We make welding equipment and sell it through dealers to workshops that build beams and girders.
They ask for a self-propelled tractor for submerged arc welding that carries its own wire and flux along the seam.

1. Volume: 200 a year. Dealers must be able to service it with ordinary hand tools and catalogue bearings.
2. Welding current: 1000 A from the customer's source, through two 120 mm² cables with M12 lugs. The source also supplies 24 V DC, 20 A, for drives and controls, which may take 240 W rated.
3. Travel: 0.1 to 1.5 m/min. It must also roll freely when pushed by hand.
4. Wire: 2 to 5 mm, fed at 0.5 to 4 m/min, from ISO 544 coils of 300 mm bore, 100 mm width and up to 27 kg. Coils are changed without tools.
5. Flux: at least 5 litres on board, reaching the arc by its own weight. It is reused, comes back at up to 150 °C and has slag in it.
6. Seams: fillets and butts on either hand, 160 to 300 mm above the surface the tractor runs on, with the torch upright or leaning up to 45 degrees either way.
7. Settings before welding: 120 mm in height and 90 mm in reach. Corrections during welding: 60 mm across the seam and 120 mm in height.
8. Steering: it follows a beam alongside, without a rail.
9. Stability: it stands on a 10 degree slope, as IEC 60974 asks of arc welding equipment, in every setting, with coil and flux each full or empty.
10. Size: the carriage takes up at most 750 x 550 mm of floor. Mass is at most 80 kg without wire and flux. It is moved by hoist, or lifted over a step by two people.
11. Safety: nothing at welding potential, up to 80 V, may connect to the frame.
12. Controls on board: volts, amperes, both speeds, start, stop, and wire inching with the torch dead.

**Design reasoning**

**1. What has to be carried and pushed**

At the mass limit, the loaded tractor is 80 + 27 + 8 = 115 kg. Two cases govern balance:
- full coil, empty hopper, torch drawn in;
- empty reel, full hopper, torch reached out.

I allow 400 N to push stiff wire off the coil and through the torch.

**2. A balanced arm on a column**

A torch fixed to the carriage's flank would sit lower, but would serve one side only. A coil on a separate stand would drag on the tractor. So everything hangs on one arm that swings 90 degrees each way on a column. Reel and coil, 30.5 kg, sit 272 mm behind the column. Feed head, slide, torch, hopper and flux, about 22 kg, sit 396 mm ahead. The moments are 8.3 and 8.7 kg m.

Reach is 100 mm, ended by a pin on each side of the clamp, because more would upset the balance. With the arm fully back, reel, coil and control box make (30.5 × 0.290 + 5 × 0.304) × 9.81 = 102 N m at the clamp. In the 40.9/34.3 mm steel tube, less its keyseat, that is about 34 MPa.

The arm lifts 135 mm by hand. I drew no lift screw, since this setting is rarely changed, but safety calls for one. A spring round the column carries about 700 N at the bottom and 300 N at the top, and a separate collar holds the height while the arm swivels.

**3. Putting the torch at the seam's height**

With 30 mm of wire standing out, an upright torch reaches seams 60 to 335 mm above the floor. Without the riser under the column, all heights drop by 154 mm and the 300 mm seam is lost. The riser is a 135 mm tube between two 9.5 mm flanges.

**4. Corrections while welding**

The cross slide lies under the column, so it moves square to travel at any arm angle. A slide on the arm would turn with it. Its travel is 70 mm: a 90 mm saddle in a 160 mm deck window. The vertical slide carries the head with torch and hopper, and gives 140 mm. Both have 15.9 mm hardened rods and a screw of 2 mm lead that holds its place.

**5. Driving through a worm, yet rolling free**

A 24 V, 60 W gear motor gives 10 rpm and 5.8 N m. An 18:52 gear pair makes that 3.46 rpm, or 1.52 m/min on 140 mm tyres. Axle torque is 5.8 × 2.89 × 0.95 = 15.9 N m. A 10 degree climb at 115 kg takes 196 N × 0.07 m = 13.7 N m, which leaves little for rolling and cable drag.

The worm gearbox holds the tractor still, but cannot be pushed backwards. The large gear therefore runs free on the axle, and a keyed sleeve with 24 dogs couples it. A crank draws the sleeve back 3.8 mm against dogs 3 mm high. Re-engaging takes at most about 18 mm of travel. A chain drives the other axle, since load moves between axles as the arm swings.

**6. Following the beam**

Two flat bars with round ends slide along the beam, 15 and 19 mm outside the tyres. The leading one is set 4 mm shorter, so the carriage steers gently into the beam. Both slide in slots. For the other hand, the tractor runs in reverse, with the bars' difference reversed.

**7. Pushing 5 mm wire**

A 120 W, 3000 rpm motor drives a 50:1 worm set, then a 19-tooth pinion and two 36-tooth gears. The rolls turn at 31.7 rpm. At 40 mm across they would feed 3.98 m/min, just short of 4, so they measure 40.4 mm: 31.7 × π × 0.0404 = 4.02 m/min.

The pressure spring gives about 456 N. Levers of 53 and 44 mm turn that into 549 N at each roll pair. One pair would need a friction of 400/549 = 0.73; two need 0.36, which knurled rolls can be expected to give. The model's rolls are still smooth, so the knurl must be added. A straightening roll stands between them. The contact tip is changed with the wire size.

**8. Carrying 1000 A and keeping it off the frame**

Both cables bolt to a copper clamp on the brass torch tube. Below it, the tube's weakest section is the 22 mm groove over the 11 mm bore: 285 mm², or 3.5 A/mm².

The torch tube and the wire make the whole roll head live, so insulation sits at every crossing:
- a laminate disc behind the roll plate, and laminate bushes round the two screws that hold it;
- laminate roll gears, also the last step of the drive;
- acetal reel bushes and wire eye;
- a laminate collar in the flux shroud.

**9. Letting flux fall**

The hopper rides on the head, so the hose stays short. Its sides slope down to a spout at the lowest point. A lift-out sieve with 3 mm slots keeps slag back, and a brass plug with a 19 mm bore shuts the flow. Hose and seal ring are rated to 200 °C. The shroud's laminate collar has no rating yet: I must choose a grade that stands the hot flux and the arc's heat.

**10. Power, signals and cables**

The motors take 6.5 and 3.3 A at 24 V. The box holds one board with two motor regulators. Stop cuts both motors; inching leaves the torch dead. The travel motor's cable runs down inside the column. Two cleats on the arm take the drag of the welding cables.

**How it is made at 200 a year**

- Sheet parts: laser cut, bent and welded. No press tools, so shapes keep to straight bends.
- Foot, cross clamp, gear case, roll plate and reel sides: sand cast aluminium, with draft of 1.5 degrees or more and 2 mm of stock on most machined faces.
- Shafts, rolls and spindles: turned, with keyways to DIN 6885.
- Slides, levers and most small clamps: milled aluminium.
- Tyres: moulded rubber, bonded to turned wheels.
- Bought: motors, ball bearings, worm wheel, chain, most knobs, meters, switches and connectors.

**Assembly and service**

1. Weld and paint frame, riser and hopper.
2. Fit the cross slide, clutch crank and travel motor. Raise each axle, with its sprocket and, at the rear, the clutch, through the slots in the sides. Add housings, wheels, chain, cover and bars.
3. Bolt on the riser and column; add spring, collar, clamp and cap.
4. Push in the arm and press in its second stop pin. Add box, reel and wire guide.
5. Build slide and gear case on the bench, fit them, then add roll head, torch and hopper.
6. Test the insulation and weld a trial bead.

To change a coil, take off the hand nut and four wing nuts. To change feed rolls, slack the pressure knob, take off the two levers, back out the straightener and remove two screws; the hood then lifts off with the outer bearings.

**Check against the brief**

1. Service: met, with spanners, hexagon keys, a screwdriver, circlip pliers, a drift and a bearing puller, and with catalogue bearings.
2. Current: 3.5 A/mm² in the torch tube and up to 7.7 A/mm² in the contact tip's neck; heating to be tested. Supply: not shown yet. Of the 10 A that 240 W allows, the motors take 9.8 A and the source's contactor signal 0.1 A. The draw of relays and board is still to be added up; if it exceeds the last 0.1 A, the feed motor's rated current must come down, since the travel motor has little torque to spare.
3. Travel: 1.52 m/min by calculation, before the tyres flatten under load; that and 0.1 m/min to be tested. Free rolling: met, as the sleeve draws back 3.8 mm from 3 mm dogs.
4. Wire: 2 to 5 mm passes the 5.5 mm guides, but only the tip for 4 mm is drawn; the others are still to come. 4.02 m/min at rated speed; grip and speed to be tested. Coil change: met.
5. Flux: volume met with the hopper upright, about 6.1 litres to its rim; leaned 16 and 20 degrees for a fillet it holds about 5, with no margin, so that is to be tested. Flow missed at the torch's far stop; elsewhere to be tested. For that stop the hopper needs a seat higher and further out, and a longer hose, both still to be sized; they cost stability on the slope (see 9).
6. Seam height: met upright (60 to 335 mm) and with the tip leaning back 45 degrees (138 to 413 mm). Missed with the tip leaning out 45 degrees, where the lowest seam is 204 mm. The riser must be 50 mm shorter and the column 20 mm longer: 204 − 50 = 154 mm leaning out, 335 − 50 + 20 = 305 mm upright. The cables' loops hang 330 mm below the arm, which then comes down to 480 mm: they must be tied higher, or they drag on the deck's hump at 165 mm. How to tie them there, with enough cable left for the torch leaning out, is still to be worked out.
7. Settings: met, 135, 100, 70 and 140 mm against 120, 90, 60 and 120.
8. Steering: to be tested.
9. Slope: estimated at 10.1 degrees in the worst case, without the hopper's second seat; to be tested. With the full hopper on that seat I expect less than 10, so wheelbase and track must grow; the floor limit leaves 750 − 661 = 89 mm and 550 − 473 = 77 mm for it.
10. Floor: met, 661 x 473 mm with the bars out, before the wheels move further apart. Mass: 61 kg estimated; to be weighed. Lifting: there is an eye on the column, rated 340 kg, and a handle at each end; balance to be tested.
11. Insulation: to be tested on every unit.
12. Controls: met, with two meters, a knob for each speed, and buttons for start, stop and inching both ways with the torch dead.

Trade-offs:
- At the top of its lift, the loaded arm is about 370 N heavier than the spring, and 430 N with the longer column; at the bottom, without coil and flux, it is about 370 N lighter. So the collar must be eased, never opened. Opened by mistake, it can drop the arm on a hand, or let it spring up: a self-locking lift screw must hold the collar both ways, and I have still to find it a place clear of the swinging arm.
- Flux runs only to about 10 degrees of sideways head tilt toward the hopper, and not at the torch's far stop.
- The clutch is thrown with the drive stopped.

I have still to draw the changes named above; the model below lacks them, and I won't release it without them.

design.py (build123d, millimetres) builds the pieces and their assembly, and ends with product, the parts list, where each made piece names the folder of its shop programs. Its other words: bodies: what moves as one, the first standing still; joins: how the copies of a body hold; joints: a tree, each at 0 in the pose drawn; stops: copies that meet at the end of a range; couples: gears, screws, belts and cables; followers: pushed along until they touch; rolls: how it runs on the floor; springs: their two ends; cables: drawn only; order: each copy with the way it comes from, and how far; show: about six seconds of the product at work; along: threaded on before the wire is fixed; carries: the load of its use; yearly: how many are made in a year; spec: the ratings, loads, sizes and flows of such a product; drives: what moves each axis; tools: tool points with their payload. Part 1 of 5:

FILE: design.py
import math
from functools import cache

from build123d import *


X, Y, Z = Vector(1, 0, 0), Vector(0, 1, 0), Vector(0, 0, 1)
BASE = (Align.CENTER, Align.CENTER, Align.MIN)
CUT = Mode.SUBTRACT
PITCH = {3: 0.5, 4: 0.7, 5: 0.8, 6: 1, 8: 1.25, 10: 1.5, 12: 1.75, 14: 2, 16: 2}
CORE = {3: 2.5, 4: 3.3, 5: 4.2, 6: 5, 8: 6.8, 10: 8.5, 12: 10.2, 14: 12, 16: 14}
CLEAR = {3: 3.4, 4: 4.5, 5: 5.5, 6: 6.6, 8: 9, 10: 11, 12: 13.5}
BEARINGS = {6000: (10, 26, 8, 15.1), 6001: (12, 28, 8, 17.1), 6002: (15, 32, 9, 20.4), 6004: (20, 42, 12, 27)}  # bore, outside, width, inner ring
DRAFT = 1.5  # of all castings
CAST_STOCK = 2
SLIT = 2  # of all clamps
EDGE_MILLED, EDGE_BRUSHED = 0.3, 0.2  # the break of cut edges that a hand meets, on pieces too large to tumble
K6, G6, N7 = 0.01, -0.01, -0.02  # on a bearing's tight seat, on its sliding seat, and in its housing
SMALL_KEYWAY, WHEEL_KEYWAY, AXLE_KEYWAY, FEATHER_WAY = (4.04, 7.8), (5.04, 9.8), (6.04, 12.8), (6.1, 12.9)  # DIN 6885: width, top from the axis

# ---- Pose
SWIVEL = -64  # the arm, from the way of travel
TORCH_TILT = 38
CROSS_SET = 30  # the column, from the carriage's middle
REEL_TURN = 75
HOPPER_YAW, HOPPER_TILT, HOPPER_LEAN = -18, 16, -20

# ---- Carriage: x along, y across from its middle, z from the floor
TAIL_X, NOSE_X, CAR_W = -220, 264, 284  # the nose lies ahead of the front guide bar
SILL_Z, DECK_Z, HUMP_Z, STEP_X = 25, 118, 165, -45
DECK_T, DECK_R, SIDE_T, COVER_T = 2.66, 10, 4.76, 1.21
SIDE_IN = CAR_W / 2 - SIDE_T
WHEELBASE, REAR_AXLE_X, AXLE_Z, AXLE_D = 375.7, -150, 70, 20  # 0.5 under the chain's 39.5 pitches, for its slack
AXLE_X = (REAR_AXLE_X, REAR_AXLE_X + WHEELBASE)
TYRE_D, TYRE_EDGE, RIM_D, WHEEL_W, WHEEL_Y, WHEEL_BOSS, WHEEL_DISH, WHEEL_NOSE = 140, 2, 100, 28, 188, 43, 16, 20
WHEEL_NECK, WHEEL_CONE = (32, 6), 2.5  # the hub's end in the housing: across, long; it is coned down to the bearing's inner ring
AXLE_END = WHEEL_Y + WHEEL_NOSE - 0.5
WHEEL_HOLES = [(31 * math.cos(math.radians(a)), 31 * math.sin(math.radians(a))) for a in range(30, 360, 60)]
BEARING_Y, HOUSING_D, HOUSING_FLANGE, HOUSING_PCD = 133, 50, 6.5, 62
HOUSING_SCREWS = [(HOUSING_PCD / 2 * math.cos(math.radians(a)), HOUSING_PCD / 2 * math.sin(math.radians(a))) for a in (90, 210, 330)]
COVER_SCREWS, COVER_SCREW_Z = (-75, 75), 32
HANDLE_D, HANDLE_W, HANDLE_Z, HANDLE_OUT, HANDLE_RISE, HANDLE_R = 11.112, 100, 85, 63, (20, 33), 14
DOUBLER_T, DOUBLER_EDGE = 6.35, 11  # tapped plates inside the end walls
BAR_W, BAR_T, BAR_SPAN, BAR_X, BAR_SCREWS = 35, 6.35, (-233, 215), (-160, 205), ((-20, 100), (-100, 100))
BAR_SLOT, BAR_SET = (-4, 24), (2, -2)  # how far a bar slides out, and how far each is set: the leading one less, so that the carriage steers into the beam
BRACKET_T, BRACKET_R, STRAP_W, BRACKET_SPAN, BRACKET_LOW, BRACKET_SCREWS = 4.76, 12, 64, (-132, 132), 112, (-100, 40, 100)
ANGLE_W, ANGLE_TOP, ANGLE_LOW, ANGLE_SCREW = 44, 150, 72, (12, 84)

# ---- Travel drive
MODULE = 1.5
PINION_TEETH, GEAR_TEETH, GEAR_ANGLE = 18, 52, 37
GEAR_CENTRES = MODULE * (PINION_TEETH + GEAR_TEETH) / 2
MOTOR_OFFSET, MOTOR_Y, MOTOR_BOLTS, MOTOR_BOX, MOTOR_LENGTH = 15, 26, 44, (64, 60), 95
PINION_Y, GEAR_Y, GEAR_HUB, GEAR_W = 33, 22, 12, 15
DOGS, DOG_RING, DOG_H, DOG_W, DOG_SLOT, SLEEVE_D, SLEEVE_FLANGE = 24, (42, 54), 3, 2.5, 2.9, 36, 6
THROW, CLUTCH_SPRING_L, SPRING_WASHER_T, WAVE_T = 12.5, 32, 3, 0.5
CRANK_D, CRANK_PIN, CRANK_PLAY, STOP_PIN = 38, 8, 0.5, 4
CRANK_IN, CRANK_OUT = 230, 170  # out is 10 degrees past dead centre; the ball swings 30 each side of upright, and keeps 20 mm from the handle
CLUTCH_OUT = CRANK_OUT - CRANK_IN
SLEEVE_Y = round(THROW * math.cos(math.radians(CRANK_IN))) - CRANK_PIN / 2 - CRANK_PLAY - SLEEVE_FLANGE
CLUTCH_SPRING = (2, 31, 4, CLUTCH_SPRING_L, 50)  # wire, outside, active coils, fitted and free length
BOSS_HUB, BOSS_SPIGOT, BOSS_FLANGE, BOSS_PCD = 18, 20, 4, 34
CHAIN_Y, CHAIN_PITCH, CHAIN_LINKS, SPROCKET_TEETH = 106, 9.525, 94, 15  # 06B-1
SPROCKET_R = CHAIN_PITCH / 2 / math.sin(math.pi / SPROCKET_TEETH)
AXLE_TURN = (90, 90 - 180 / SPROCKET_TEETH)
CLIP_SLOT = 1.3  # DIN 471 for 20
END_CLIPS = (-BEARING_Y, BEARING_Y - CLIP_SLOT)
CLUTCH_CLIPS = (SLEEVE_Y - CLUTCH_SPRING_L - SPRING_WASHER_T - CLIP_SLOT, GEAR_Y + DOG_H + 0.2, GEAR_Y + GEAR_HUB + GEAR_W + 0.1)
AXLE_KEYS = ((12 - WHEEL_Y, 20), (WHEEL_Y - 12, 20), (CHAIN_Y + 10, 20))
FEATHER = (6, 28)
MOTOR_KEY = (PINION_Y - MOTOR_Y + (GEAR_W + 2) / 2, 12)  # DIN 6885, 4 h9 wide, in the pinion's D10 keyway: 0.03 to 0.11 of play
TRAVEL_RPM, TRAVEL_NM = 10, 5.8


def off_axle(distance):
    """x and z on the line from the rear axle to the travel motor."""
    return AXLE_X[0] + distance * math.cos(math.radians(GEAR_ANGLE)), AXLE_Z + distance * math.sin(math.radians(GEAR_ANGLE))


MOTOR_SCREWS = [Vector(*off_axle(GEAR_CENTRES + MOTOR_OFFSET)) + Vector(i, j).rotate(Axis.Z, GEAR_ANGLE) * MOTOR_BOLTS / 2 for i in (-1, 1) for j in (-1, 1)]
HANGER_X, HANGER_SCREWS = (-135, -58), [(x, y) for x in (-120, -82) for y in (-32, 0)]

# ---- Cross slide
COLUMN_X, CROSS_TRAVEL = 50, 70
ROD_D, CROSS_RODS, CROSS_SCREW_X, SADDLE_CABLE_X = 15.875, 48, -16, 6
SADDLE_L, SADDLE_W, SADDLE_LOW = 130, 90, 54
SADDLE_BUSH = (18.26, 19.05)  # wrapped PTFE-lined bush for a 5/8 inch shaft: outside, length
PLATE_L, PLATE_W, PLATE_T, PLATE_Z = 164, 240, 9.53, DECK_Z + 1.5
PLATE_SCREWS = [(x, y) for x in (-52, 52) for y in (-16, 16)]
LEAD, LEAD_D, JOURNAL, NUT_D, NUT_FLANGE, NUT_L = 2, 14, 10, 20, 4, 28
CROSS_THREAD = (-88, 20)
WHEEL_SEAT, WHEEL_SCREW_Z, WHEEL_FLAT = 22, 10, 4  # of a handwheel on its screw

# ---- Column
FLANGE_D, RISER_D, RISER_WALL, RISER_HOLE, RISER_L, BOLT_PCD = 150, 76.2, 3, 66, 135, 108
BOLTS = [(BOLT_PCD / 2 * math.cos(math.radians(a)), BOLT_PCD / 2 * math.sin(math.radians(a))) for a in range(45, 360, 90)]
RISER_Z = PLATE_Z + PLATE_T
FOOT_Z = RISER_Z + 2 * PLATE_T + RISER_L
FOOT_D, FOOT_T, FOOT_H, FOOT_HUB, FOOT_FLOOR, FOOT_SCREW_Z = 140, 12, 75, (78, 68), 8, 45
COLUMN_TUBE, COLUMN_D, COLUMN_FIT, COLUMN_BORE, COLUMN_SEAT, COLUMN_L = 47.625, 47.4, 47.5, 39.6, 47, 414  # as drawn, as ground, and the clamp's bore
CAP_D, CAP_H, CAP_THREAD, CAP_HOLE_Z, CABLE_TURN = 50, 60, 42, 27, -125
SEAT_T, LIFT_SPRING_L, LIFT_DOWN = 3, 89, 5
COLLAR_D, COLLAR_H, COLLAR_PINCH, COLLAR_SEAT = 72, 15, 30, 7
LIFT_SPRING = (5, 64, 10.5, LIFT_SPRING_L, 320)  # 700 N at the bottom and 300 at the top; the arm weighs 330 bare and 670 with coil and flux. Free, it ends below the column's top
CLAMP_LOW, CLAMP_TOP, CLAMP_R, CLAMP_SPAN, CLAMP_ARM_R = -70, 40, 35, (-72, 50), 29
CLAMP_CUTS, CLAMP_LUG, CLAMP_SCREWS, CLAMP_RIB = (-46, -12), (-35, 14), (-48, 20), (46, 14)
ARM_Z = FOOT_Z + FOOT_H + SEAT_T + LIFT_SPRING_L + COLLAR_H - CLAMP_LOW
CAP_Z = FOOT_Z + FOOT_FLOOR + COLUMN_L
LIFT_UP = CAP_Z - ARM_Z - CLAMP_TOP

# ---- Arm: x along it toward the head, y to the rear, from the column
ARM_TUBE, ARM_D, ARM_Y, ARM_SPAN = (41.275, 34.275), 40.9, -50, (-360, 222)  # drawn tube, ground to size
ARM_BORE, RING_R = 41, 29
ARM_KEY, ARM_KEY_X, ARM_KEY_SINK, ARM_KEYSEAT, ARM_KEYWAY = (8, 70, 5), 37, 2, 7.97, (8.1, 23.7)  # DIN 6885-3, in a P9 seat under the arm: it can't roll while the reach is set
DOG_GROOVE, DOG_GROOVE_AT = (37.9, 4.4), 14  # a screw's dog in it keeps the slack head on the arm
HEAD_TILT, STOP_H = 45, 7  # a sector on the slide stands in the arm's half-cut end
REACH, REACH_PIN = (-90, 10), 8  # a pin each side of the cross clamp keeps the arm where the tractor stands safely
REACH_PINS = (CLAMP_SPAN[0] - REACH[1] - REACH_PIN / 2, CLAMP_SPAN[1] - REACH[0] + REACH_PIN / 2)
BOX_CLAMPS, BOX_CLAMP_W, BOX_CLAMP_SCREWS = (-143, -340), 24, 22
WELD_CABLE, CLEAT, CLEAT_PITCH, CLEAT_Y, CLEAT_PAD = 20, (67, 30, 37), 36, 5, 36  # 120 mm2 cables in twin clamps DIN 3015-3, size 3
REEL_X, REEL_RISE, REEL_CLAMP_W, REEL_CLAMP_REAR = -272, 18, 36, 62
REEL_D, REEL_Y, REEL_W, REEL_T, REEL_RIM, REEL_HUB = 416, 54, 104, 5, 32, (56, 20)
WINDOW_R, SPOKE_W, TIE_SLOT, TIE_SLOT_R = (64, 174), 46, (24, 9), 172
COIL_BORE, COIL_W, COIL_D, COIL_PLAY, COIL_BAR, BAR_STUD = 300, 100, 350, 3, 15.875, 18  # ISO 544 B450: bore 295 to 305, up to 103 wide
COIL_BARS = [tuple(Vector((COIL_BORE - COIL_BAR) / 2 - COIL_PLAY, 0).rotate(Axis.Z, a))[:2] for a in range(0, 360, 90)]
BUSH_FLANGE, DRAG_T, DRAG_FLAT, DRAG_SPRING_L, DRAG_THREAD = 4, 3.04, 8, 25, 32
DRAG_SPRING = (3, 30, 3, DRAG_SPRING_L, 32)  # 96 N and 0.5 N m of drag as set; the nut bottoms at 165 N
ROD_CLAMP_X, ROD_CLAMP_W, MAST_Y, MAST_D = 178, 22, -36, 14.287
MAST_LOW, MAST_CRANK, MAST_JOINT, MAST_TOP, MAST_SHIFT, MAST_R = -14, 90, 360, 520, (-41, 44), 20
MAST_SPIGOT, MAST_SCREW_DROP = 10, 14

# ---- Control box: from the middle of its back; the panel: x right, y up
BOX_W, BOX_D, BOX_H, BOX_T, BOX_AT = 348, 156, 288, 1.21, (-286, -80, -29)
BOX_BEND, BOX_RIM, PANEL_IN, PANEL_T, RAIL_W = 1.5, 8, 10, 1.52, 26
PANEL_SCREWS = [(x, y) for x in (-155, 155) for y in (-126, 126)]
LID_SCREWS, LID_SCREW_Z, LID_FLANGE = (-122, -16), 127, 27
METERS, METER, METER_HOLE, METER_STUDS = [(-97, 82), (-5, 82)], (68, 80, 10), 50, [(-26, -32), (26, -32)]
DIALS, DIAL_D, DIAL_T = [(x, -5) for x in (-96, -2, 92)], 58, 0.91
BUTTONS = [(-112, -88), (-71, -88), (-29, -78), (-29, -120)]
TOGGLES = [(77, 70), (16, -88), (65, -88), (97, -88)]
SOCKETS, SOCKET_PITCH, INLET, FUSE = [(-97, 59), (-44, 59)], 26, (-76, -69), (-90, -122)
BOARD, BOARD_Z, BOARD_T, STANDOFF_H = (220, 120), -70, 2, 8
BOARD_HOLES = [(x, y) for x in (-105, 0, 105) for y in (-55, 55)]
TERMINALS = {**{name: (103, y) for name, y in (("supply", -42), ("feed", -7.5), ("travel", 22.5), ("contactor", 40))},
             **{name: (-103, y) for name, y in (("buttons", -41), ("inching", -24), ("mode", -9.5), ("feed speed", 7.5), ("travel speed", 27), ("arc", 44))}}

# ---- Vertical slide: x from its back, y across, z from its middle
SLIDE_H, SLIDE_W, SLIDE_T, SLIDE_DROP, SLIDE_SET = 260, 70, 11, 20, -8
END_T, END_OUT, REBATE, SLIDE_RODS, SLIDE_AXIS, ROD_SEAT, END_SCREWS = 15, 48, 1.5, 23, 30, 8, 11.5
SLIDER_H, SLIDER_SPAN, SLIDER_LUG, SLIDER_WEB, SLIDER_SCREWS = 90, (14, 55), 30, 43.5, 24
SLEEVE_L, SLEEVE_T, SLEEVE_SCREWS = 32, 8, 26
SLIDE_IN = SLIDE_H / 2 - END_T
STUB_D, STUB_FLANGE, STUB_T, STUB_BOLTS = 48, 86, 10, 13

# ---- Feed head: x right, y up, z to the front, from the feed shaft on the roll plate's face
FEED_X, FEED_Y = 396, -108
CASE_X, CASE_Y, CASE_Z, CASE_WALLS, CASE_FLOOR, CASE_COVER = (-81, 59), (-55, 88), (-120, -34), (12, 11, 13, 20), 7, 8
CASE_SCREWS = [(x, y) for x in (-74, 52) for y in (-46, 22)] + [(-63, 75), (50, 72)]
CASE_DOWELS, GREASE_AT, LEVEL_SCREWS = [(-74, -25), (52, 54)], (57.5, 24, -63), [(CASE_X[0], y, -44) for y in (40, -35)]
WORM_MODULE, WORM_D, WHEEL_TEETH, WORM_Z, WORM_L, WHEEL_FACE, WHEEL_D = 1.25, 17.5, 50, -76, 30, 14, 65.5  # a worm set of 40 centres
WORM_ANGLE = math.degrees(math.atan(WORM_MODULE / WORM_D))
WORM_LEAD = round(math.pi * WORM_MODULE, 3)
WORM_X = -(WORM_D + WORM_MODULE * WHEEL_TEETH) / 2
WORM_BEARINGS, WORM_TOP, SHAFT_BEARINGS = (-49, 71), 92, (-109, -36)
FEED_MOTOR_D, FEED_MOTOR_L, FEED_MOTOR_BOLTS, FEED_RPM, FEED_MOTOR_NM = 80, 180, 66, 3000, 0.38
SWIVEL_NECK, SWIVEL_FLANGE, SWIVEL_PCD, RING_SCREWS, RING_T, INSULATOR_T, BUSH_LAP = 62, 74, 50, 41, 6.35, 4.5, 3
TILT_RANGE, TILT_PIN, TILT_SLOT = 45, 8, 8.5
SWIVEL_SCREWS = [(SWIVEL_PCD / 2 * math.cos(math.radians(a)), SWIVEL_PCD / 2 * math.sin(math.radians(a))) for a in range(45, 360, 90)]
FEED_PINION_TEETH, ROLL_GEAR_TEETH, ROLL_X, ROLL_Y = 19, 36, 24.75, 33
ROLL_D, ROLL_W, WIRE_D, WIRE_Z, PRESS_D, PRESS_GROOVE = 40.4, 16, 4, 57, 38, 1.2
WIRE_X = ROLL_X + (ROLL_D + WIRE_D) / 2
PRESS_X = WIRE_X + (WIRE_D + PRESS_D) / 2 - PRESS_GROOVE
ROLL_PLATE_T, ROLL_PLATE_END, LUG_Y, LUG_R = 10, 100, (73, 93), 18
PIVOT, TIE_X, TIE_Y, LEVER_T = (87, 77), 140, (36, -48), 29.8
PIVOT_D, PIVOT_L, PIVOT_SEAT = 10, 50, 20  # pressed into its post, where 714 N make 30 MPa
HOOD_FLANGE, HOOD_SKIRT, HOOD_IN, HOOD_H, HOOD_TOP, HOOD_SCREWS = 12, 26, 68, 78, 82, [(-14, -44), (-14, 44)]
STRAIGHT_PIN, STRAIGHT_D, STRAIGHT_W, STRAIGHT_HUB, STRAIGHT_GROOVE = 6, 22, 7, 8, 1
FORK_HEAD, FORK_SPAN, FORK_SLOT, FORK_FLAT, FORK_FLAT_SPAN = 19, (-6.5, 15.5), (STRAIGHT_HUB + 0.1, 12), 5, (28, 42)
STRAIGHT_COLLAR, STRAIGHT_HEX = (22, 18), (13, 26)  # across, and where each ends
STRAIGHT_X, STRAIGHT_LUG, LUG_SCREW = WIRE_X + (WIRE_D + STRAIGHT_D) / 2 - STRAIGHT_GROOVE, (88, 114), (WIRE_X - 8, LUG_Y[1] + 1, WIRE_Z - 24)
TIE_L, TIE_SPRING_L, GUIDE_D, ROLL_BORE = 160, 32, 12.03, 12.03
PRESSURE_SPRING = (3.5, 21, 5, TIE_SPRING_L, 40)
TORCH_D, TORCH_BORE, TORCH_L, TORCH_SLEEVE, CLAMP_AT, CLAMP_H, SHROUD_AT, TIP_L = 25.4, 11, 217, 119.9, 120, 40, 174, 40
LUG_BOLT_X, EAR_T, PALM_T, BARREL_R, BARREL_END, TIP_THREAD = -56, 12, 5, 10.5, 58, (16, 1.5)

# ---- Hopper: x right, y to the rear, z up, from its rod on the front wall
HOPPER_AT, HOPPER_W, HOPPER_D, HOPPER_T, HOPPER_X = (468, 82, 124), 226, 98, 0.76, -13
HOPPER_TOP, HOPPER_KNEE, HOPPER_BEND = 136, -90, 1
HOPPER_LOW, HOPPER_NECK = -220, 32  # sides and back run down to the spout
TRAY_H, TRAY_FLARE, TRAY_NECK, TRAY_PLAY = 56, 25, 30, 0.5
PAD, PAD_T, KNUCKLE_Y, HOPPER_ROD_D, HOPPER_ROD_END, HOPPER_CLAMP = (70, 104), 2.66, -26, 25.4, -134, (-133, -68)
SHELF_T, SHELF_X, SHELF_Y, SHELF_SCREWS = 6.35, (10, 84), (-62, 6), [(FEED_X + 24, -48), (FEED_X + 46, -48)]
HOPPER_FOOT_X, HOPPER_FOOT_Y, HOPPER_BOLT = (24, 81), (-56, 3), (64, -24)
SPOUT_Y, SPOUT_SLANT, SPOUT_NECK, SPOUT_BODY, SPOUT_L, SPOUT_BORE = 18, 26, (23, 26), (44, 78), 155, 19
GATE_AT, GATE_D, GATE_HOLE, GATE_TURN, GATE_PIN_R, GATE_HEAD, GATE_WING, GATE_RELIEF = 50, 30, 19, 90, 21, (44, 22.1, 26), (6, 40), 0.5
GATE_PLAY, GATE_GROOVE, GATE_CLIP_SLOT = 0.16, (26.7, 11, 13.6), 1.6  # brass in steel: 0.13 of the play is left with flux at 150 C
GATE_LEAD_AT, GATE_LEAD_ANGLE, GATE_LEAD_R = 14, 18, 2  # the O-ring's lead-in, ISO 3601-2: 1.6 long and 31 across where the mouth is lowest
HOSE_D, HOSE_BORE, HOSE_SEATS = 29, 22, (75, 56)  # for other settings of torch and hopper the hose is drawn up to 95 out along its two seats
# Spout, hose and nipple fall 41 degrees or more, in one line; with hopper and shroud turned to suit, 38 with the torch at 45 degrees and the head low, and 47 with it upright.


# ======================================================================== helpers
def at(point, way=Z, x=None):
    """A place whose z axis points along way."""
    return Location(Plane(origin=point, z_dir=way, x_dir=x))


def outline(*corners):
    """A face on XY through (x, y), or (x, y, radius) where the corner is rounded."""
    ends, edges = [], []
    for before, (x, y, *radius), after in zip(corners[-1:] + corners[:-1], corners, corners[1:] + corners[:1]):
        p = Vector(x, y)
        if not radius or not radius[0]:
            ends.append((p, p))
            continue
        u, v = (Vector(*before[:2]) - p).normalized(), (Vector(*after[:2]) - p).normalized()
        half = math.acos(u.dot(v)) / 2
        a, b = p + u * (radius[0] / math.tan(half)), p + v * (radius[0] / math.tan(half))
        edges.append(Edge.make_three_point_arc(a, p + (u + v).normalized() * (radius[0] / math.sin(half) - radius[0]), b))
        ends.append((a, b))
    edges += [Edge.make_line(a[1], b[0]) for a, b in zip(ends, ends[1:] + ends[:1]) if (a[1] - b[0]).length > 1e-6]
    face = Face(Wire(edges))
    return face if face.normal_at().Z > 0 else -face


def belt(*wheels):
    """A face whose edge runs anticlockwise round circles (x, y, radius); a negative radius is a hollow."""
    runs = []
    for (x, y, r), (x2, y2, r2) in zip(wheels, wheels[1:] + wheels[:1]):
        way, sine = Vector(x2 - x, y2 - y).normalized(), (r - r2) / math.hypot(x2 - x, y2 - y)
        out = way * sine + way.cross(Z) * math.sqrt(1 - sine ** 2)
        runs.append((Vector(x, y) + out * r, Vector(x2, y2) + out * r2))
    return Face(Wire([edge for (a, b), (c, _) in zip(runs, runs[1:] + runs[:1]) for edge in (Edge.make_line(a, b), Edge.make_tangent_arc(b, b - a, c))]))


def folded(points, t, r):
    """The section of a bent sheet: points run along one face, the metal lies to their right, r is the inside radius."""
    p = [Vector(*q) for q in points]
    ways = [(b - a).normalized() for a, b in zip(p, p[1:])]
    near, far = [], []
    for q, u, v in zip(p, ways[:1] + ways, ways + ways[-1:]):
        turn = u.cross(v).Z
        across = q + (u + v).cross(Z) * (t / (1 + u.dot(v)))
        radii = (0, 0) if abs(turn) < 1e-6 else (r, r + t) if turn > 0 else (r + t, r)
        near.append((q.X, q.Y, radii[0]))
        far.append((across.X, across.Y, radii[1]))
    return outline(*near, *far[::-1])


def stepped(start, outside, inside=(), edge=0.5):
    """Half the section of a turned piece on XZ, with its edges broken. outside and inside: (diameter, z where it ends), or (diameter, z, diameter there) for a cone."""
    def side(steps):
        z, points = start, []
        for d, to, *cone in steps:
            points += [Vector(d / 2, z), Vector((cone or [d])[0] / 2, to)]
            z = to
        return points
    within = side(inside or [(0, outside[-1][1])])
    ring = side(outside) + within[::-1]
    ring = [p for p, q in zip(ring, ring[1:] + ring[:1]) if (p - q).length > 1e-6]
    corners = []
    for a, p, b in zip(ring[-1:] + ring[:-1], ring, ring[1:] + ring[:1]):
        u, v = (a - p).normalized(), (b - p).normalized()
        broken = edge and p.X > 0 and p not in within[1:-1] and v.cross(u).Z > 0.99 and min((a - p).length, (b - p).length) > 2.8 * edge
        corners += [p + u * edge, p + v * edge] if broken else [p]
    return Plane.XZ * outline(*[(p.X, p.Y) for p in corners])


def turned(start, outside, inside=(), edge=0.5):
    """A piece that is one revolved section."""
    with BuildPart() as piece:
        revolve(stepped(start, outside, inside, edge), Axis.Z)
    return piece.part


def bore(spots, way, d, depth, lead=0):
    """Holes from each spot along way, with a 45 degree lead-in."""
    with Locations(*[at(p, way) for p in spots]):
        Cylinder(d / 2, depth, align=BASE, mode=CUT)
        if lead:
            Cone(d / 2 + lead, d / 2, lead, align=BASE, mode=CUT)


def tap(spots, way, d, depth):
    """Blind threads, each with its core hole three pitches deeper."""
    bore(spots, way, d, depth)
    bore(spots, way, CORE[d], depth + 3 * PITCH[d])


def block(x, y, z, mode=Mode.ADD):
    """A box between pairs of coordinates."""
    with Locations((sum(x) / 2, sum(y) / 2, sum(z) / 2)):
        Box(abs(x[1] - x[0]), abs(y[1] - y[0]), abs(z[1] - z[0]), mode=mode)


def on(spots, z):
    return [(x, y, z) for x, y in spots]


def both(size):
    return (-size, size)


def keyseat(d, width, depth, middle, length):
    """The seat of a DIN 6885 key on the +x side of a shaft along z."""
    face = outline(*[(i * width / 2, middle + j * length / 2, width / 2) for i, j in ((-1, -1), (1, -1), (1, 1), (-1, 1))])
    extrude(Plane.YZ.offset(d / 2 - depth) * face, depth + 1, dir=X, mode=CUT)


def keyway(width, top):
    """A broached keyway on the +x side of a bore along z."""
    block((0, top), both(width / 2), both(200), CUT)


def gear_face(module, teeth, backlash=0.12, helix=0):
    """Involute teeth of 20 degrees, one of them on +x."""
    pitch = module * teeth / 2 / math.cos(math.radians(helix))
    base, tip, root = pitch * math.cos(math.radians(20)), pitch + module, pitch - 1.25 * module
    involute = lambda r: math.tan(math.acos(base / r)) - math.acos(base / r) if r > base else 0
    half = lambda r: math.pi / 2 / teeth - backlash / 2 / pitch + involute(pitch) - involute(r)
    polar = lambda r, a: Vector(r * math.cos(a), r * math.sin(a))
    low, edges = max(base, root), []
    for k in range(teeth):
        a, step = 2 * math.pi * k / teeth, 2 * math.pi / teeth
        for s in (-1, 1):
            edges.append(Edge.make_three_point_arc(*[polar(r, a + s * half(r)) for r in (low, (low + tip) / 2, tip)]))
            if low > root:
                edges.append(Edge.make_line(polar(root, a + s * half(low)), polar(low, a + s * half(low))))
        edges.append(Edge.make_three_point_arc(polar(tip, a - half(tip)), polar(tip, a), polar(tip, a + half(tip))))
        edges.append(Edge.make_three_point_arc(polar(root, a + half(low)), polar(root, a + step / 2), polar(root, a + step - half(low))))
    return Face(Wire(edges))


def meshing(pinion_turn, way, pinion_teeth, teeth):
    """The turn of a wheel that lies toward way (degrees) from its pinion."""
    return way + 180 + 180 / teeth - (pinion_turn - way) * pinion_teeth / teeth


def coil(wire, outside, coils, fitted, free):
    """The room of a spring as fitted."""
    return turned(0, [(outside, fitted)], [(outside - 2 * wire, fitted)], 0)


def bent_rod(points, d, r):
    with BuildPart() as rod:
        with BuildLine() as path:
            FilletPolyline(*points, radius=r)
        with BuildSketch(Plane(points[0], z_dir=Vector(points[1]) - Vector(points[0]))):
            Circle(d / 2)
        sweep(path=path.line)
    return rod.part


# ======================================================================== carriage
DECK_LINE = [(TAIL_X, SILL_Z), (TAIL_X, HUMP_Z), (STEP_X, HUMP_Z), (STEP_X, DECK_Z), (NOSE_X, DECK_Z), (NOSE_X, SILL_Z)]
BRACKET_SCREW_Z = BRACKET_LOW + 12
HANDLE_HOLES, BOSS_HOLES = [(y, HANDLE_Z) for y in both(HANDLE_W / 2)], [(y, AXLE_Z) for y in both(BOSS_PCD / 2)]
BRACKET_HOLES, ANGLE_HOLES = [(y, BRACKET_SCREW_Z) for y in BRACKET_SCREWS], [(y + dy, ANGLE_SCREW[1]) for y in BAR_SCREWS[1] for dy in both(ANGLE_SCREW[0])]


def make_deck():
    with BuildPart() as deck:
        extrude(Plane.XZ * folded(DECK_LINE, DECK_T, DECK_R), SIDE_IN, both=True)
        with BuildSketch(Plane.XY.offset(DECK_Z)):  # the saddle's window, whose ends stop the cross slide
            with Locations((COLUMN_X, 0)):
                RectangleRounded(SADDLE_L + 8, SADDLE_W + CROSS_TRAVEL, 3)
        extrude(amount=-DECK_T, mode=CUT)
        bore(on(HANGER_SCREWS, HUMP_Z), -Z, 6, DECK_T)  # with play to set the gears' mesh
        bore([(BAR_X[0], y, HUMP_Z) for y in BAR_SCREWS[0]], -Z, 8, DECK_T)
        for spots, d in ((HANDLE_HOLES + BRACKET_HOLES, CLEAR[6]), (BOSS_HOLES, CLEAR[5]), ([(0, AXLE_Z)], BOSS_SPIGOT + 0.3)):
            bore([(TAIL_X, y, z) for y, z in spots], X, d, DECK_T)
        bore([(NOSE_X, y, z) for y, z in HANDLE_HOLES + ANGLE_HOLES], -X, CLEAR[6], DECK_T)
    return deck.part


def make_rear_doubler():  # x is the carriage's y, y its z
    low, neck, top = AXLE_Z - 18, BRACKET_SCREW_Z - DOUBLER_EDGE, BRACKET_SCREW_Z + DOUBLER_EDGE
    half = [(HANDLE_W / 2 + 14, low, 6), (HANDLE_W / 2 + 14, neck, 6), (BRACKET_SCREWS[-1] + DOUBLER_EDGE, neck, 6), (BRACKET_SCREWS[-1] + DOUBLER_EDGE, top, 6)]
    with BuildPart() as doubler:
        extrude(outline(*half, *[(-y, z, r) for y, z, r in half[::-1]]), DOUBLER_T)
        for spots, d in ((HANDLE_HOLES, CLEAR[6]), (BRACKET_HOLES, 6), (BOSS_HOLES, 5), ([(0, AXLE_Z)], BOSS_SPIGOT + 0.6)):
            bore(on(spots, 0), Z, d, DOUBLER_T)
    return doubler.part


def make_front_doubler():
    with BuildPart() as doubler:
        with BuildSketch():
            with Locations((0, HANDLE_Z)):
                RectangleRounded(2 * (ANGLE_HOLES[-1][0] + DOUBLER_EDGE), 30, 6)
        extrude(amount=DOUBLER_T)
        for spots, d in ((HANDLE_HOLES, CLEAR[6]), (ANGLE_HOLES, 6)):
            bore(on(spots, 0), Z, d, DOUBLER_T)
    return doubler.part


def side_plate(screw_side):
    radii = (0, DECK_R + DECK_T, DECK_R + DECK_T, DECK_R, DECK_R + DECK_T, 0)
    with BuildPart() as side:
        with BuildSketch():
            add(outline(*[(*p, r) for p, r in zip(DECK_LINE, radii)]))
            with Locations(*[(x, AXLE_Z) for x in AXLE_X]):  # the axles come up through these slots
                Circle(HOUSING_D / 2 + 0.1, mode=CUT)
                Rectangle(AXLE_D + 2, AXLE_Z, align=(Align.CENTER, Align.MAX), mode=CUT)
        extrude(amount=SIDE_T)
        bore([(x + dx, AXLE_Z + dz, 0) for x in AXLE_X for dx, dz in HOUSING_SCREWS], Z, 5, SIDE_T)
        bore([(x, COVER_SCREW_Z, 0) for x in COVER_SCREWS], Z, 4, SIDE_T)
        bore([(COLUMN_X + x, AXLE_Z, 0) for x in both(CROSS_RODS)], Z, 8.4, SIDE_T)
        if screw_side:
            bore([(COLUMN_X + CROSS_SCREW_X, AXLE_Z, 0)], Z, BOSS_SPIGOT + 0.3, SIDE_T)
            bore([(COLUMN_X + CROSS_SCREW_X, AXLE_Z + z, 0) for z in both(BOSS_PCD / 2)], Z, 5, SIDE_T)
    return side.part


def make_near_side():
    return side_plate(False)


def make_far_side():
    """It carries the cross slide's handwheel, away from the beam."""
    return side_plate(True)


def make_bottom_cover():
    y, z, lip = CAR_W / 2, SILL_Z - 1.5, 15
    with BuildPart() as cover:
        extrude(Plane.YZ * folded([(-y, z + lip), (-y, z), (y, z), (y, z + lip)], COVER_T, 1.5), 105, both=True)
        block((TAIL_X, NOSE_X), both(y - 5), (z - COVER_T, z))
        for s in (-1, 1):
            bore([(x, s * y, COVER_SCREW_Z) for x in COVER_SCREWS], s * Y, 5, COVER_T)
    return cover.part


def make_bearing_housing():  # z from the side plate's face
    low, seat = BEARING_Y - CAR_W / 2 - 0.5, BEARING_Y - CAR_W / 2 + BEARINGS[6004][2] + 0.3
    with BuildPart() as housing:
        revolve(stepped(low, [(HOUSING_D - 0.1, 0), (74, HOUSING_FLANGE)], [(BEARINGS[6004][1] + N7, seat), (35, HOUSING_FLANGE)]), Axis.Z)
        bore(on(HOUSING_SCREWS, HOUSING_FLANGE), -Z, CLEAR[5], HOUSING_FLANGE)
    return housing.part


def axle(clips, keys):
    steps = [step for y in sorted(clips) for step in ((AXLE_D, y), (AXLE_D - 1, y + CLIP_SLOT))]
    with BuildPart() as shaft:
        revolve(stepped(-AXLE_END, steps + [(AXLE_D, AXLE_END)], edge=0.8), Axis.Z)
        for s in (-1, 1):
            tap([(0, 0, s * AXLE_END)], -s * Z, 8, 18)
        for middle, length in keys:
            keyseat(AXLE_D, 6, 3.5, middle, length)
    return shaft.part


def make_rear_axle():
    return axle(END_CLIPS + CLUTCH_CLIPS, AXLE_KEYS + (FEATHER,))


def make_front_axle():
    return axle(END_CLIPS, AXLE_KEYS)


def make_wheel():
    neck = [(BEARINGS[6004][3], WHEEL_CONE - WHEEL_BOSS, WHEEL_NECK[0]), (WHEEL_NECK[0], WHEEL_NECK[1] - WHEEL_BOSS)]
    with BuildPart() as wheel:
        revolve(stepped(-WHEEL_BOSS, [*neck, (36, 0), (RIM_D, WHEEL_W)], [(AXLE_D + 0.02, WHEEL_W)]), Axis.Z)
        bore([(0, 0, WHEEL_NOSE)], Z, RIM_D - 12, WHEEL_W)
        with BuildSketch(Plane.XY.offset(WHEEL_W)):
            Circle(RIM_D / 2 - 6)
            Circle(18, mode=CUT)
        extrude(amount=-WHEEL_DISH, mode=CUT)
        bore(on(WHEEL_HOLES, WHEEL_W), -Z, 18, WHEEL_W)
        keyway(*AXLE_KEYWAY)
    return wheel.part


def make_tyre():
    with BuildPart() as tyre:
        revolve(Plane.XZ * outline((RIM_D / 2 + 0.05, 0), (TYRE_D / 2, 0, TYRE_EDGE), (TYRE_D / 2, WHEEL_W, TYRE_EDGE), (RIM_D / 2 + 0.05, WHEEL_W)), Axis.Z)
    return tyre.part


def make_motor_hanger():
    top, face = HUMP_Z - DECK_T, MOTOR_Y + SIDE_T
    with BuildPart() as hanger:
        extrude(Plane.YZ.offset(HANGER_X[0]) * folded([(-44, top), (face, top), (face, AXLE_Z)], SIDE_T, 5), HANGER_X[1] - HANGER_X[0], dir=X)
        extrude(Plane.XZ * outline((HANGER_X[0], AXLE_Z), (HANGER_X[0] + 22, AXLE_Z), (HANGER_X[0], AXLE_Z + 28)), face, dir=Y, mode=CUT)
        x, z = off_axle(GEAR_CENTRES)
        bore([(x, face, z)], -Y, 24.3, SIDE_T)
        bore([(p.X, face, p.Y) for p in MOTOR_SCREWS], -Y, CLEAR[5], SIDE_T)
        bore(on(HANGER_SCREWS, top), -Z, 5, SIDE_T)
    return hanger.part


def make_travel_pinion():
    with BuildPart() as pinion:
        extrude(gear_face(MODULE, PINION_TEETH), GEAR_W + 2, dir=Z)
        bore([(0, 0, 0)], Z, 12.02, GEAR_W + 2, 0.5)
        keyway(*SMALL_KEYWAY)
    return pinion.part


def dog_pattern(width):
    """Radial bars across the clutch's ring."""
    with BuildSketch() as bars:
        with PolarLocations(sum(DOG_RING) / 4, DOGS):
            Rectangle((DOG_RING[1] - DOG_RING[0]) / 2 + 1, width)
    return bars.sketch


DOG_RECESS = DOG_H + 0.3 + CLIP_SLOT  # with room for the circlip


def make_clutch_gear():  # its dogs take up every 18 mm of travel
    with BuildPart() as gear:
        extrude(Plane.XY.offset(GEAR_HUB) * gear_face(MODULE, GEAR_TEETH), GEAR_W, dir=Z)
        Cylinder(DOG_RING[1] / 2, GEAR_HUB, align=BASE)
        bore([(0, 0, 0)], Z, AXLE_D + 0.06, GEAR_HUB + GEAR_W)
        bore([(0, 0, 0)], Z, DOG_RING[0], DOG_RECESS)
        extrude(dog_pattern(DOG_SLOT), DOG_H + 0.2, dir=Z, mode=CUT)
    return gear.part


DOG_SLEEVE_L = GEAR_Y - SLEEVE_Y


def dog_sleeve_blank():
    top = DOG_SLEEVE_L + DOG_H
    return turned(0, [(DOG_RING[1], SLEEVE_FLANGE), (SLEEVE_D, DOG_SLEEVE_L - 6), (DOG_RING[1], top)], [(AXLE_D + 1.08, 0.5, AXLE_D + 0.08), (AXLE_D + 0.08, DOG_SLEEVE_L), (DOG_RING[0], top)], 0)


def make_dog_sleeve():
    with BuildPart() as sleeve:
        add(dog_sleeve_blank())
        with BuildSketch(Plane.XY.offset(DOG_SLEEVE_L)):
            Circle(DOG_RING[1])
            add(dog_pattern(DOG_W), mode=CUT)
        extrude(amount=DOG_H, mode=CUT)
        keyway(*FEATHER_WAY)
    return sleeve.part


def make_clutch_spring():
    return coil(*CLUTCH_SPRING)


def make_spring_washer():
    return turned(0, [(37, SPRING_WASHER_T)], [(AXLE_D + 0.3, SPRING_WASHER_T)], 0.3)


def make_shaft_boss():
    """Carries the cross slide's screw."""
    with BuildPart() as boss:
        revolve(stepped(-BOSS_SPIGOT, [(BOSS_SPIGOT, 0), (46, BOSS_FLANGE), (22, BOSS_HUB)], [(JOURNAL + 0.03, BOSS_HUB)]), Axis.Z)
        bore([(x, 0, BOSS_FLANGE) for x in both(BOSS_PCD / 2)], -Z, CLEAR[5], BOSS_FLANGE)
    return boss.part


STOP_SECTOR = STOP_PIN + 2.5


def make_clutch_boss():
    """The shaft's stop pin runs in a sector of its inner end."""
    ends = [X.rotate(Axis.Z, turn) * BOSS_SPIGOT for turn in (CRANK_OUT, CRANK_IN)]
    with BuildPart() as boss:
        add(make_shaft_boss())
        extrude(Plane.XY.offset(-BOSS_SPIGOT) * belt((0, 0, STOP_PIN / 2), *[(p.X, p.Y, STOP_PIN / 2) for p in ends]), STOP_SECTOR, dir=Z, mode=CUT)
    return boss.part


CRANK_Z = TAIL_X - AXLE_X[0] + 28.5  # the crank's face, from the end wall
HUB_Z, HUB_L, STALK_L, STOP_PIN_Z = BOSS_HUB + 0.7, 18, 38, 3.5 - BOSS_SPIGOT
HUB_TURN = 180 - CLUTCH_OUT / 2
STALK_DOG, STALK_HOLE = (4, 3), (4.1, 3.5)  # a dog point to ISO 4028 M6, and its hole in the shaft: across, long
STALK_WAY = Y.rotate(Axis.Z, HUB_TURN - CRANK_IN)  # from the crank


def make_clutch_shaft():
    with BuildPart() as shaft:
        revolve(stepped(CRANK_Z, [(CRANK_D, -BOSS_SPIGOT), (JOURNAL - 0.03, HUB_Z + HUB_L)]), Axis.Z)
        bore([(THROW, 0, CRANK_Z)], Z, CRANK_PIN - 0.02, 13)
        bore([(JOURNAL / 2, 0, STOP_PIN_Z)], -X, STOP_PIN - 0.02, JOURNAL)
        bore([STALK_WAY * JOURNAL / 2 + Z * (HUB_Z + HUB_L / 2)], -STALK_WAY, *STALK_HOLE)
    return shaft.part


def make_clutch_hub():
    with BuildPart() as hub:
        revolve(stepped(0, [(25, HUB_L)], [(JOURNAL, HUB_L)]), Axis.Z)
        bore([(0, 0, HUB_L / 2)], Y, 6, 13)
    return hub.part


def make_clutch_stalk():
    """Its dog stands in the clutch shaft, and so drives it and keeps the hub on."""
    seat, lead = JOURNAL / 2, 0.6
    return turned(seat - STALK_DOG[1], [(STALK_DOG[0], seat), (6 - 2 * lead, seat + lead, 6), (6, 15), (4.6, 17), (7.9, STALK_L - 12), (4.6, STALK_L - 10), (6, STALK_L)], edge=lead)


HANDLE_LINE = [(x, s * HANDLE_W / 2, z) for s in (-1, 1) for x, z in ((0, 0), (HANDLE_OUT, 0), (HANDLE_OUT + HANDLE_RISE[0], HANDLE_RISE[1]))[::-s]]


def make_handle():
    with BuildPart() as handle:
        add(bent_rod(HANDLE_LINE, HANDLE_D, HANDLE_R))
        tap([HANDLE_LINE[0], HANDLE_LINE[-1]], X, 6, 14)
    return handle.part


def make_bar_bracket():
    """Hooks over the hump and carries the rear guide bar."""
    x, reach = TAIL_X, BAR_X[0] + BAR_W / 2
    with BuildPart() as bracket:
        extrude(Plane.XZ * folded([(reach, HUMP_Z), (x, HUMP_Z), (x, BRACKET_LOW)], BRACKET_T, BRACKET_R), BRACKET_SPAN[1], both=True)
        edges = [BRACKET_SPAN[0] - 9] + [y + s * STRAP_W / 2 for y in BAR_SCREWS[0] for s in (-1, 1)]
        for gap in (edges[:2], edges[2:4]):
            extrude(Plane.YZ.offset(x - 9) * outline((gap[0], HUMP_Z - 20, 4), (gap[1], HUMP_Z - 20, 4), (gap[1], HUMP_Z + 9), (gap[0], HUMP_Z + 9)), 100, dir=X, mode=CUT)
        bore([(x, y, z) for y, z in BRACKET_HOLES], -X, CLEAR[6], BRACKET_T)
        bore([(BAR_X[0], y, HUMP_Z) for y in BAR_SCREWS[0]], Z, 6, BRACKET_T)
    return bracket.part


def make_bar_angle():
    x = NOSE_X
    with BuildPart() as angle:
        extrude(Plane.XZ * folded([(x, ANGLE_LOW), (x, ANGLE_TOP - BRACKET_T), (BAR_X[1] - BAR_W / 2, ANGLE_TOP - BRACKET_T)], BRACKET_T, 5), ANGLE_W / 2, both=True)
        bore([(x, y, ANGLE_SCREW[1]) for y in both(ANGLE_SCREW[0])], X, CLEAR[6], BRACKET_T)
        bore([(BAR_X[1], 0, ANGLE_TOP)], -Z, 6, BRACKET_T)
    return angle.part


def make_guide_bar():
    """Its round end runs along the beam; the slots set distance and toe-in."""
    with BuildPart() as bar:
        with BuildSketch():
            add(outline((-BAR_W / 2, BAR_SPAN[0], BAR_W / 2), (BAR_W / 2, BAR_SPAN[0], BAR_W / 2), (BAR_W / 2, BAR_SPAN[1], 2), (-BAR_W / 2, BAR_SPAN[1], 2)))
            with Locations(*[(0, y + sum(BAR_SLOT) / 2) for y in sorted({*BAR_SCREWS[0], *BAR_SCREWS[1]})]):
                SlotCenterToCenter(BAR_SLOT[1] - BAR_SLOT[0], CLEAR[6], rotation=90, mode=CUT)
        extrude(amount=BAR_T)
    return bar.part


def make_cross_saddle():  # z from the floor
    with BuildPart() as saddle:
        block(both(SADDLE_L / 2), both(SADDLE_W / 2), (SADDLE_LOW, PLATE_Z))
        bore([(x, -SADDLE_W / 2, AXLE_Z) for x in both(CROSS_RODS)], Y, SADDLE_BUSH[0], SADDLE_W, 0.8)
        bore([(CROSS_SCREW_X, -SADDLE_W / 2, AXLE_Z)], Y, NUT_D, SADDLE_W, 0.5)
        bore([(x, -SADDLE_W / 2, 99) for x in both(26)], Y, 25, SADDLE_W)
        bore([(SADDLE_CABLE_X, 0, SADDLE_LOW)], Z, 12, PLATE_Z - SADDLE_LOW, 1.5)  # the travel motor's cable
        tap(on(PLATE_SCREWS, PLATE_Z), -Z, 8, 18)
    return saddle.part


def make_cross_rod():
    with BuildPart() as rod:
        revolve(stepped(-SIDE_IN + 0.05, [(ROD_D, SIDE_IN - 0.05)]), Axis.Z)
        for s in (-1, 1):
            tap([(0, 0, s * (SIDE_IN - 0.05))], -s * Z, 8, 18)
    return rod.part


def make_lead_nut():
    return turned(-NUT_FLANGE, [(26, 0), (NUT_D + 0.05, NUT_L - NUT_FLANGE)], [(LEAD_D, NUT_L - NUT_FLANGE)])


CROSS_WHEEL_Z = -CAR_W / 2 - BOSS_HUB - 0.2
CROSS_FLAT = [CROSS_WHEEL_Z - WHEEL_SCREW_Z + z for z in both(2.6)]

def make_cross_screw():  # z is the carriage's -y
    with BuildPart() as spindle:
        revolve(stepped(CROSS_WHEEL_Z - WHEEL_SEAT, [(JOURNAL - 0.03, BOSS_SPIGOT - CAR_W / 2), (ROD_D, CROSS_THREAD[0] - 4), (11.2, CROSS_THREAD[0]), (LEAD_D, CROSS_THREAD[1])]), Axis.Z)
        block((WHEEL_FLAT, JOURNAL), both(JOURNAL), CROSS_FLAT, CUT)  # its shoulders take the thrust of the handwheel's set screw
    return spindle.part


def make_slide_plate():
    with BuildPart() as plate:
        with BuildSketch():
            RectangleRounded(PLATE_L, PLATE_W, 6)
            Circle(RISER_HOLE / 2, mode=CUT)
        extrude(amount=PLATE_T)
        bore(on(BOLTS, PLATE_T), -Z, 10, PLATE_T)
        bore(on(PLATE_SCREWS, PLATE_T), -Z, CLEAR[8], PLATE_T, 4.6)
    return plate.part


# ======================================================================== column
def make_riser_flange():
    with BuildPart() as flange:
        with BuildSketch():
            Circle(FLANGE_D / 2)
            Circle(RISER_HOLE / 2, mode=CUT)
            with Locations(*BOLTS):
                Circle(CLEAR[10] / 2, mode=CUT)
        extrude(amount=PLATE_T)
    return flange.part


def make_riser_tube():
    return turned(0, [(RISER_D, RISER_L)], [(RISER_D - 2 * RISER_WALL, RISER_L)], 0)


def foot_casting():
    """Parted at its underside."""
    r, low, crown, stock = FOOT_D / 2, FOOT_HUB[0] / 2, FOOT_HUB[1] / 2, CAST_STOCK
    with BuildPart() as foot:
        revolve(Plane.XZ * outline((0, -stock), (r + stock * 1.5, -stock), (r + stock, FOOT_T + 1.6, 2), (low, FOOT_T + 1.6, 5), (crown, FOOT_H + stock), (21, FOOT_H + stock), (19, FOOT_FLOOR + stock, 4), (0, FOOT_FLOOR + stock)), Axis.Z)
    return foot.part


def make_column_foot():
    with BuildPart() as foot:
        add(foot_casting())
        revolve(stepped(0, [(FOOT_D, FOOT_H)], [(34, FOOT_FLOOR), (COLUMN_SEAT, FOOT_H)], 0), Axis.Z, mode=Mode.INTERSECT)
        bore([(0, 0, FOOT_H)], -Z, COLUMN_SEAT, 1, 1)
        bore(on(BOLTS, FOOT_T), -Z, CLEAR[10], FOOT_T)
        bore(on(BOLTS, FOOT_T), Z, 18, 4)
        bore([(0, -FOOT_HUB[0] / 2, FOOT_SCREW_Z)], Y, 8, 22)
    return foot.part


def make_column():
    return turned(0, [(COLUMN_SEAT + 0.05, FOOT_H - FOOT_FLOOR), (COLUMN_D, COLUMN_L)], [(COLUMN_BORE, COLUMN_L - 25), (CAP_THREAD + 0.6, COLUMN_L - 21), (CAP_THREAD, COLUMN_L)], 0.6)


def make_column_cap():
    with BuildPart() as cap:
        revolve(stepped(-20, [(CAP_THREAD, -4), (CAP_THREAD - 2.4, 0), (CAP_D, CAP_H)], [(34, CAP_H - 23), (12, CAP_H)], 0.8), Axis.Z)
        bore([(CAP_D / 2, 0, CAP_HOLE_Z)], -X, 12, CAP_D / 2)
    return cap.part


def make_spring_seat():
    """Its neck guides the spring and stops the height collar."""
    top = SEAT_T + LIFT_SPRING_L - LIFT_DOWN
    return turned(0, [(66, SEAT_T), (52, top)], [(COLUMN_D + 0.4, top)], 0.3)


def make_lift_spring():
    return coil(*LIFT_SPRING)


def make_height_collar():
    """Clamped to the column, it carries the arm while the cross clamp is slack for swivelling; eased, it brakes the arm on the spring."""
    with BuildPart() as collar:
        revolve(stepped(0, [(COLLAR_D, COLLAR_H)], [(COLUMN_FIT, COLLAR_H)], 0.8), Axis.Z)
        pinch(COLLAR_PINCH, COLLAR_D / 2, 6, [COLLAR_H / 2])
        bore([(COLLAR_SEAT, COLLAR_PINCH, COLLAR_H / 2)], X, 11, COLLAR_D / 2)
    return collar.part


def cross_clamp_casting():
    """Parted through the arm's axis."""
    lug, rib = sum(CLAMP_CUTS) / 2, CLAMP_RIB[0] + 12
    with BuildPart() as raw:
        with Locations(at((CLAMP_SPAN[0] - CAST_STOCK, ARM_Y, 0), X, Y)):
            Cylinder(CLAMP_ARM_R, CLAMP_SPAN[1] - CLAMP_SPAN[0] + 2 * CAST_STOCK, align=BASE)
        with Locations(at((CLAMP_SPAN[0] - CAST_STOCK, ARM_Y, 0), -X), at((CLAMP_SPAN[1] + CAST_STOCK, ARM_Y, 0), X)):  # draft on its ends
            Cone(CLAMP_ARM_R, 10, 1, align=BASE)
        with BuildSketch() as ear:
            with Locations((lug, ARM_Y + CLAMP_LUG[0] + 12)):
                RectangleRounded(28, 48, 11)
        extrude(ear.sketch, CLAMP_LUG[1] + 1, dir=Z, taper=DRAFT)
        extrude(-ear.sketch.face(), CLAMP_LUG[1], dir=-Z, taper=DRAFT)
        fillet(raw.edges().filter_by(lambda e: abs(math.hypot(e.center().Y - ARM_Y, e.center().Z) - CLAMP_ARM_R) < 0.01 and abs(e.center().X - lug) < 15 and abs(e.center().Z) > 1), 2)
        with BuildSketch() as post:
            Circle(CLAMP_R)
            add(outline((0, -36), (rib, -36, 6), (rib, CLAMP_RIB[1] + 4, 6), (0, CLAMP_RIB[1] + 4)))
            fillet(post.vertices().filter_by(lambda v: abs(v.Y - CLAMP_RIB[1] - 4) < 0.01 and v.X < CLAMP_R), 6)
        extrude(post.sketch, CLAMP_TOP + CAST_STOCK, dir=Z, taper=DRAFT)
        extrude(-post.sketch.face(), CAST_STOCK - CLAMP_LOW, dir=-Z, taper=DRAFT)
    return raw.part


def make_cross_clamp():
    with BuildPart() as clamp:
        add(cross_clamp_casting())
        block((CLAMP_SPAN[0], 99), both(120), (CLAMP_LOW, CLAMP_TOP), Mode.INTERSECT)
        block((CLAMP_SPAN[1], 99), (-120, -14), (CLAMP_LOW, CLAMP_TOP), CUT)
        bore([(0, 0, CLAMP_TOP)], -Z, COLUMN_FIT, CLAMP_TOP - CLAMP_LOW)
        bore([(0, 0, CLAMP_LOW)], Z, COLUMN_FIT, 1, 0.8)
        bore([(CLAMP_SPAN[0], ARM_Y, 0)], X, ARM_BORE, 140, 0.8)
        block(both(99), [ARM_Y + y for y in both(ARM_KEYWAY[0] / 2)], (0, -ARM_KEYWAY[1]), CUT)
        block((0, 99), both(SLIT / 2), both(99), CUT)
        block(both(99), (-120, ARM_Y), both(SLIT / 2), CUT)
        for x in CLAMP_CUTS:  # they free the jaws that grip the arm
            block((x - SLIT / 2, x + SLIT / 2), (-120, ARM_Y), both(99), CUT)
        spots = [(CLAMP_RIB[0] - 7, 40, z) for z in CLAMP_SCREWS]
        bore(spots, -Y, 18, 40 - CLAMP_RIB[1])
        bore(spots, -Y, CLEAR[8], 40)
        tap([(x, 0, z) for x, _, z in spots], -Y, 8, 19)
        lug = [(sum(CLAMP_CUTS) / 2, ARM_Y + CLAMP_LUG[0], 30)]
        bore(lug, -Z, 15, 31 - CLAMP_LUG[1])
        bore(lug, -Z, CLEAR[8], 30)
        bore(lug, -Z, 8, 60)
    return clamp.part


# ======================================================================== arm, reel and wire guide
def make_arm():
    """z along it, x down."""
    groove = [ARM_SPAN[1] - DOG_GROOVE_AT + z for z in both(DOG_GROOVE[1] / 2)]
    with BuildPart() as arm:
        revolve(stepped(ARM_SPAN[0], [(ARM_D, groove[0]), (DOG_GROOVE[0], groove[1]), (ARM_D, ARM_SPAN[1])], [(ARM_TUBE[1], ARM_SPAN[1])], 0.8), Axis.Z)
        block((0, ARM_D), both(ARM_D), (ARM_SPAN[1] - STOP_H - 0.5, ARM_SPAN[1]), CUT)  # its flanks stop the head's tilt
        bore([(-ARM_D / 2, 0, x) for x in REACH_PINS], X, REACH_PIN - 0.02, ARM_D)
        keyseat(ARM_D, ARM_KEYSEAT, ARM_KEY_SINK, ARM_KEY_X, ARM_KEY[1])
    return arm.part


def pinch(reach, half, screw, z):
    """Slits a clamp on its +y side, and puts a screw across: clear from +x, tapped beyond the slit."""
    block(both(SLIT / 2), (0, 99), both(99), CUT)
    bore([(half, reach, h) for h in z], -X, CLEAR[screw], half)
    bore([(0, reach, h) for h in z], -X, screw, half)


def clamp_ring(radius, half, reach, blend=6):
    """A ring with its lug on +y."""
    with BuildSketch() as ring:
        Circle(radius)
        add(outline((-half, 0), (half, 0), (half, reach, 3), (-half, reach, 3)))
        fillet(ring.vertices().filter_by(lambda v: abs(abs(v.X) - half) < 0.01 and 1 < v.Y < radius), blend)
    return ring.sketch


PINCH_AT, PINCH_HALF, PINCH_END = 37, 13, 46


def make_box_clamp():
    """z along the arm, -y toward the box; a cable cleat stands on its -x side."""
    foot = ARM_Y - BOX_AT[1]
    with BuildPart() as clamp:
        with BuildSketch():
            add(clamp_ring(RING_R, PINCH_HALF, PINCH_END))
            add(outline((0, 0), (-PINCH_HALF, PINCH_AT), (-PINCH_HALF, RING_R - 2.5, 6), (-CLEAT_PAD, RING_R - 2.5, 2), (-CLEAT_PAD, -foot, 2), (RING_R, -foot, 2), (RING_R, 0)))
        extrude(amount=BOX_CLAMP_W)
        bore([(0, 0, BOX_CLAMP_W)], -Z, ARM_BORE, BOX_CLAMP_W, 0.8)
        pinch(PINCH_AT, PINCH_HALF, 8, [BOX_CLAMP_W / 2])
        tap([(x, -foot, BOX_CLAMP_W / 2) for x in both(BOX_CLAMP_SCREWS)], Y, 6, 12)
        bore([(-CLEAT_PAD, CLEAT_Y, BOX_CLAMP_W / 2)], X, 8, CLEAT_PAD)
    return clamp.part


REEL_PINCH, REEL_PINCHES = 46, (9, REEL_CLAMP_W - 9)


def make_reel_clamp():
    """z along the arm, x to the rear, y up."""
    with BuildPart() as clamp:
        with BuildSketch() as shape:
            Circle(RING_R - 0.5)
            add(outline((0, REEL_RISE - 16), (REEL_CLAMP_REAR, REEL_RISE - 16, 2), (REEL_CLAMP_REAR, REEL_RISE + 16, 2), (PINCH_HALF, REEL_RISE + 16, 5.6), (PINCH_HALF, REEL_PINCH + 9, 3), (-PINCH_HALF, REEL_PINCH + 9, 3), (-PINCH_HALF, 0)))
            fillet(shape.vertices().filter_by(lambda v: abs(math.hypot(v.X, v.Y) - RING_R + 0.5) < 0.01 and v.Y > 1), 8)
        extrude(amount=REEL_CLAMP_W)
        bore([(0, 0, REEL_CLAMP_W)], -Z, ARM_BORE, REEL_CLAMP_W, 0.8)
        pinch(REEL_PINCH, PINCH_HALF, 8, REEL_PINCHES)
        tap([(REEL_CLAMP_REAR, REEL_RISE, REEL_CLAMP_W / 2)], -X, 16, 27)
    return clamp.part


REEL_FRONT = REEL_Y - REEL_HUB[1] - BUSH_FLANGE
REEL_REAR = REEL_Y + REEL_W + REEL_HUB[1] + BUSH_FLANGE
DRAG_NUT = REEL_REAR + DRAG_T + DRAG_SPRING_L
DRAG_END = DRAG_NUT - 5


def make_reel_axle():  # z is the arm's y
    root = ARM_Y + REEL_CLAMP_REAR
    with BuildPart() as axle:
        revolve(stepped(root - 24, [(16, root - 4), (13.2, root), (28, REEL_FRONT), (AXLE_D, DRAG_END), (9.6, DRAG_END + 3.5), (12, DRAG_END + DRAG_THREAD)]), Axis.Z)
        block((DRAG_FLAT, 20), both(20), (REEL_REAR - 2, DRAG_END), CUT)  # it keeps the drag washer from turning
        for s in (-1, 1):  # flats for a 24 spanner
            block((s * 12, s * 20), both(20), (root + 3, REEL_FRONT - 3), CUT)
    return axle.part


def make_drag_washer():
    with BuildPart() as washer:
        with BuildSketch():
            Circle(22)
            Circle(AXLE_D / 2 + 0.15, mode=CUT)
            with Locations((DRAG_FLAT + 0.15, 0)):
                Rectangle(4, AXLE_D, align=(Align.MIN, Align.CENTER))
        extrude(amount=DRAG_T)
    return washer.part


def make_drag_spring():
    return coil(*DRAG_SPRING)
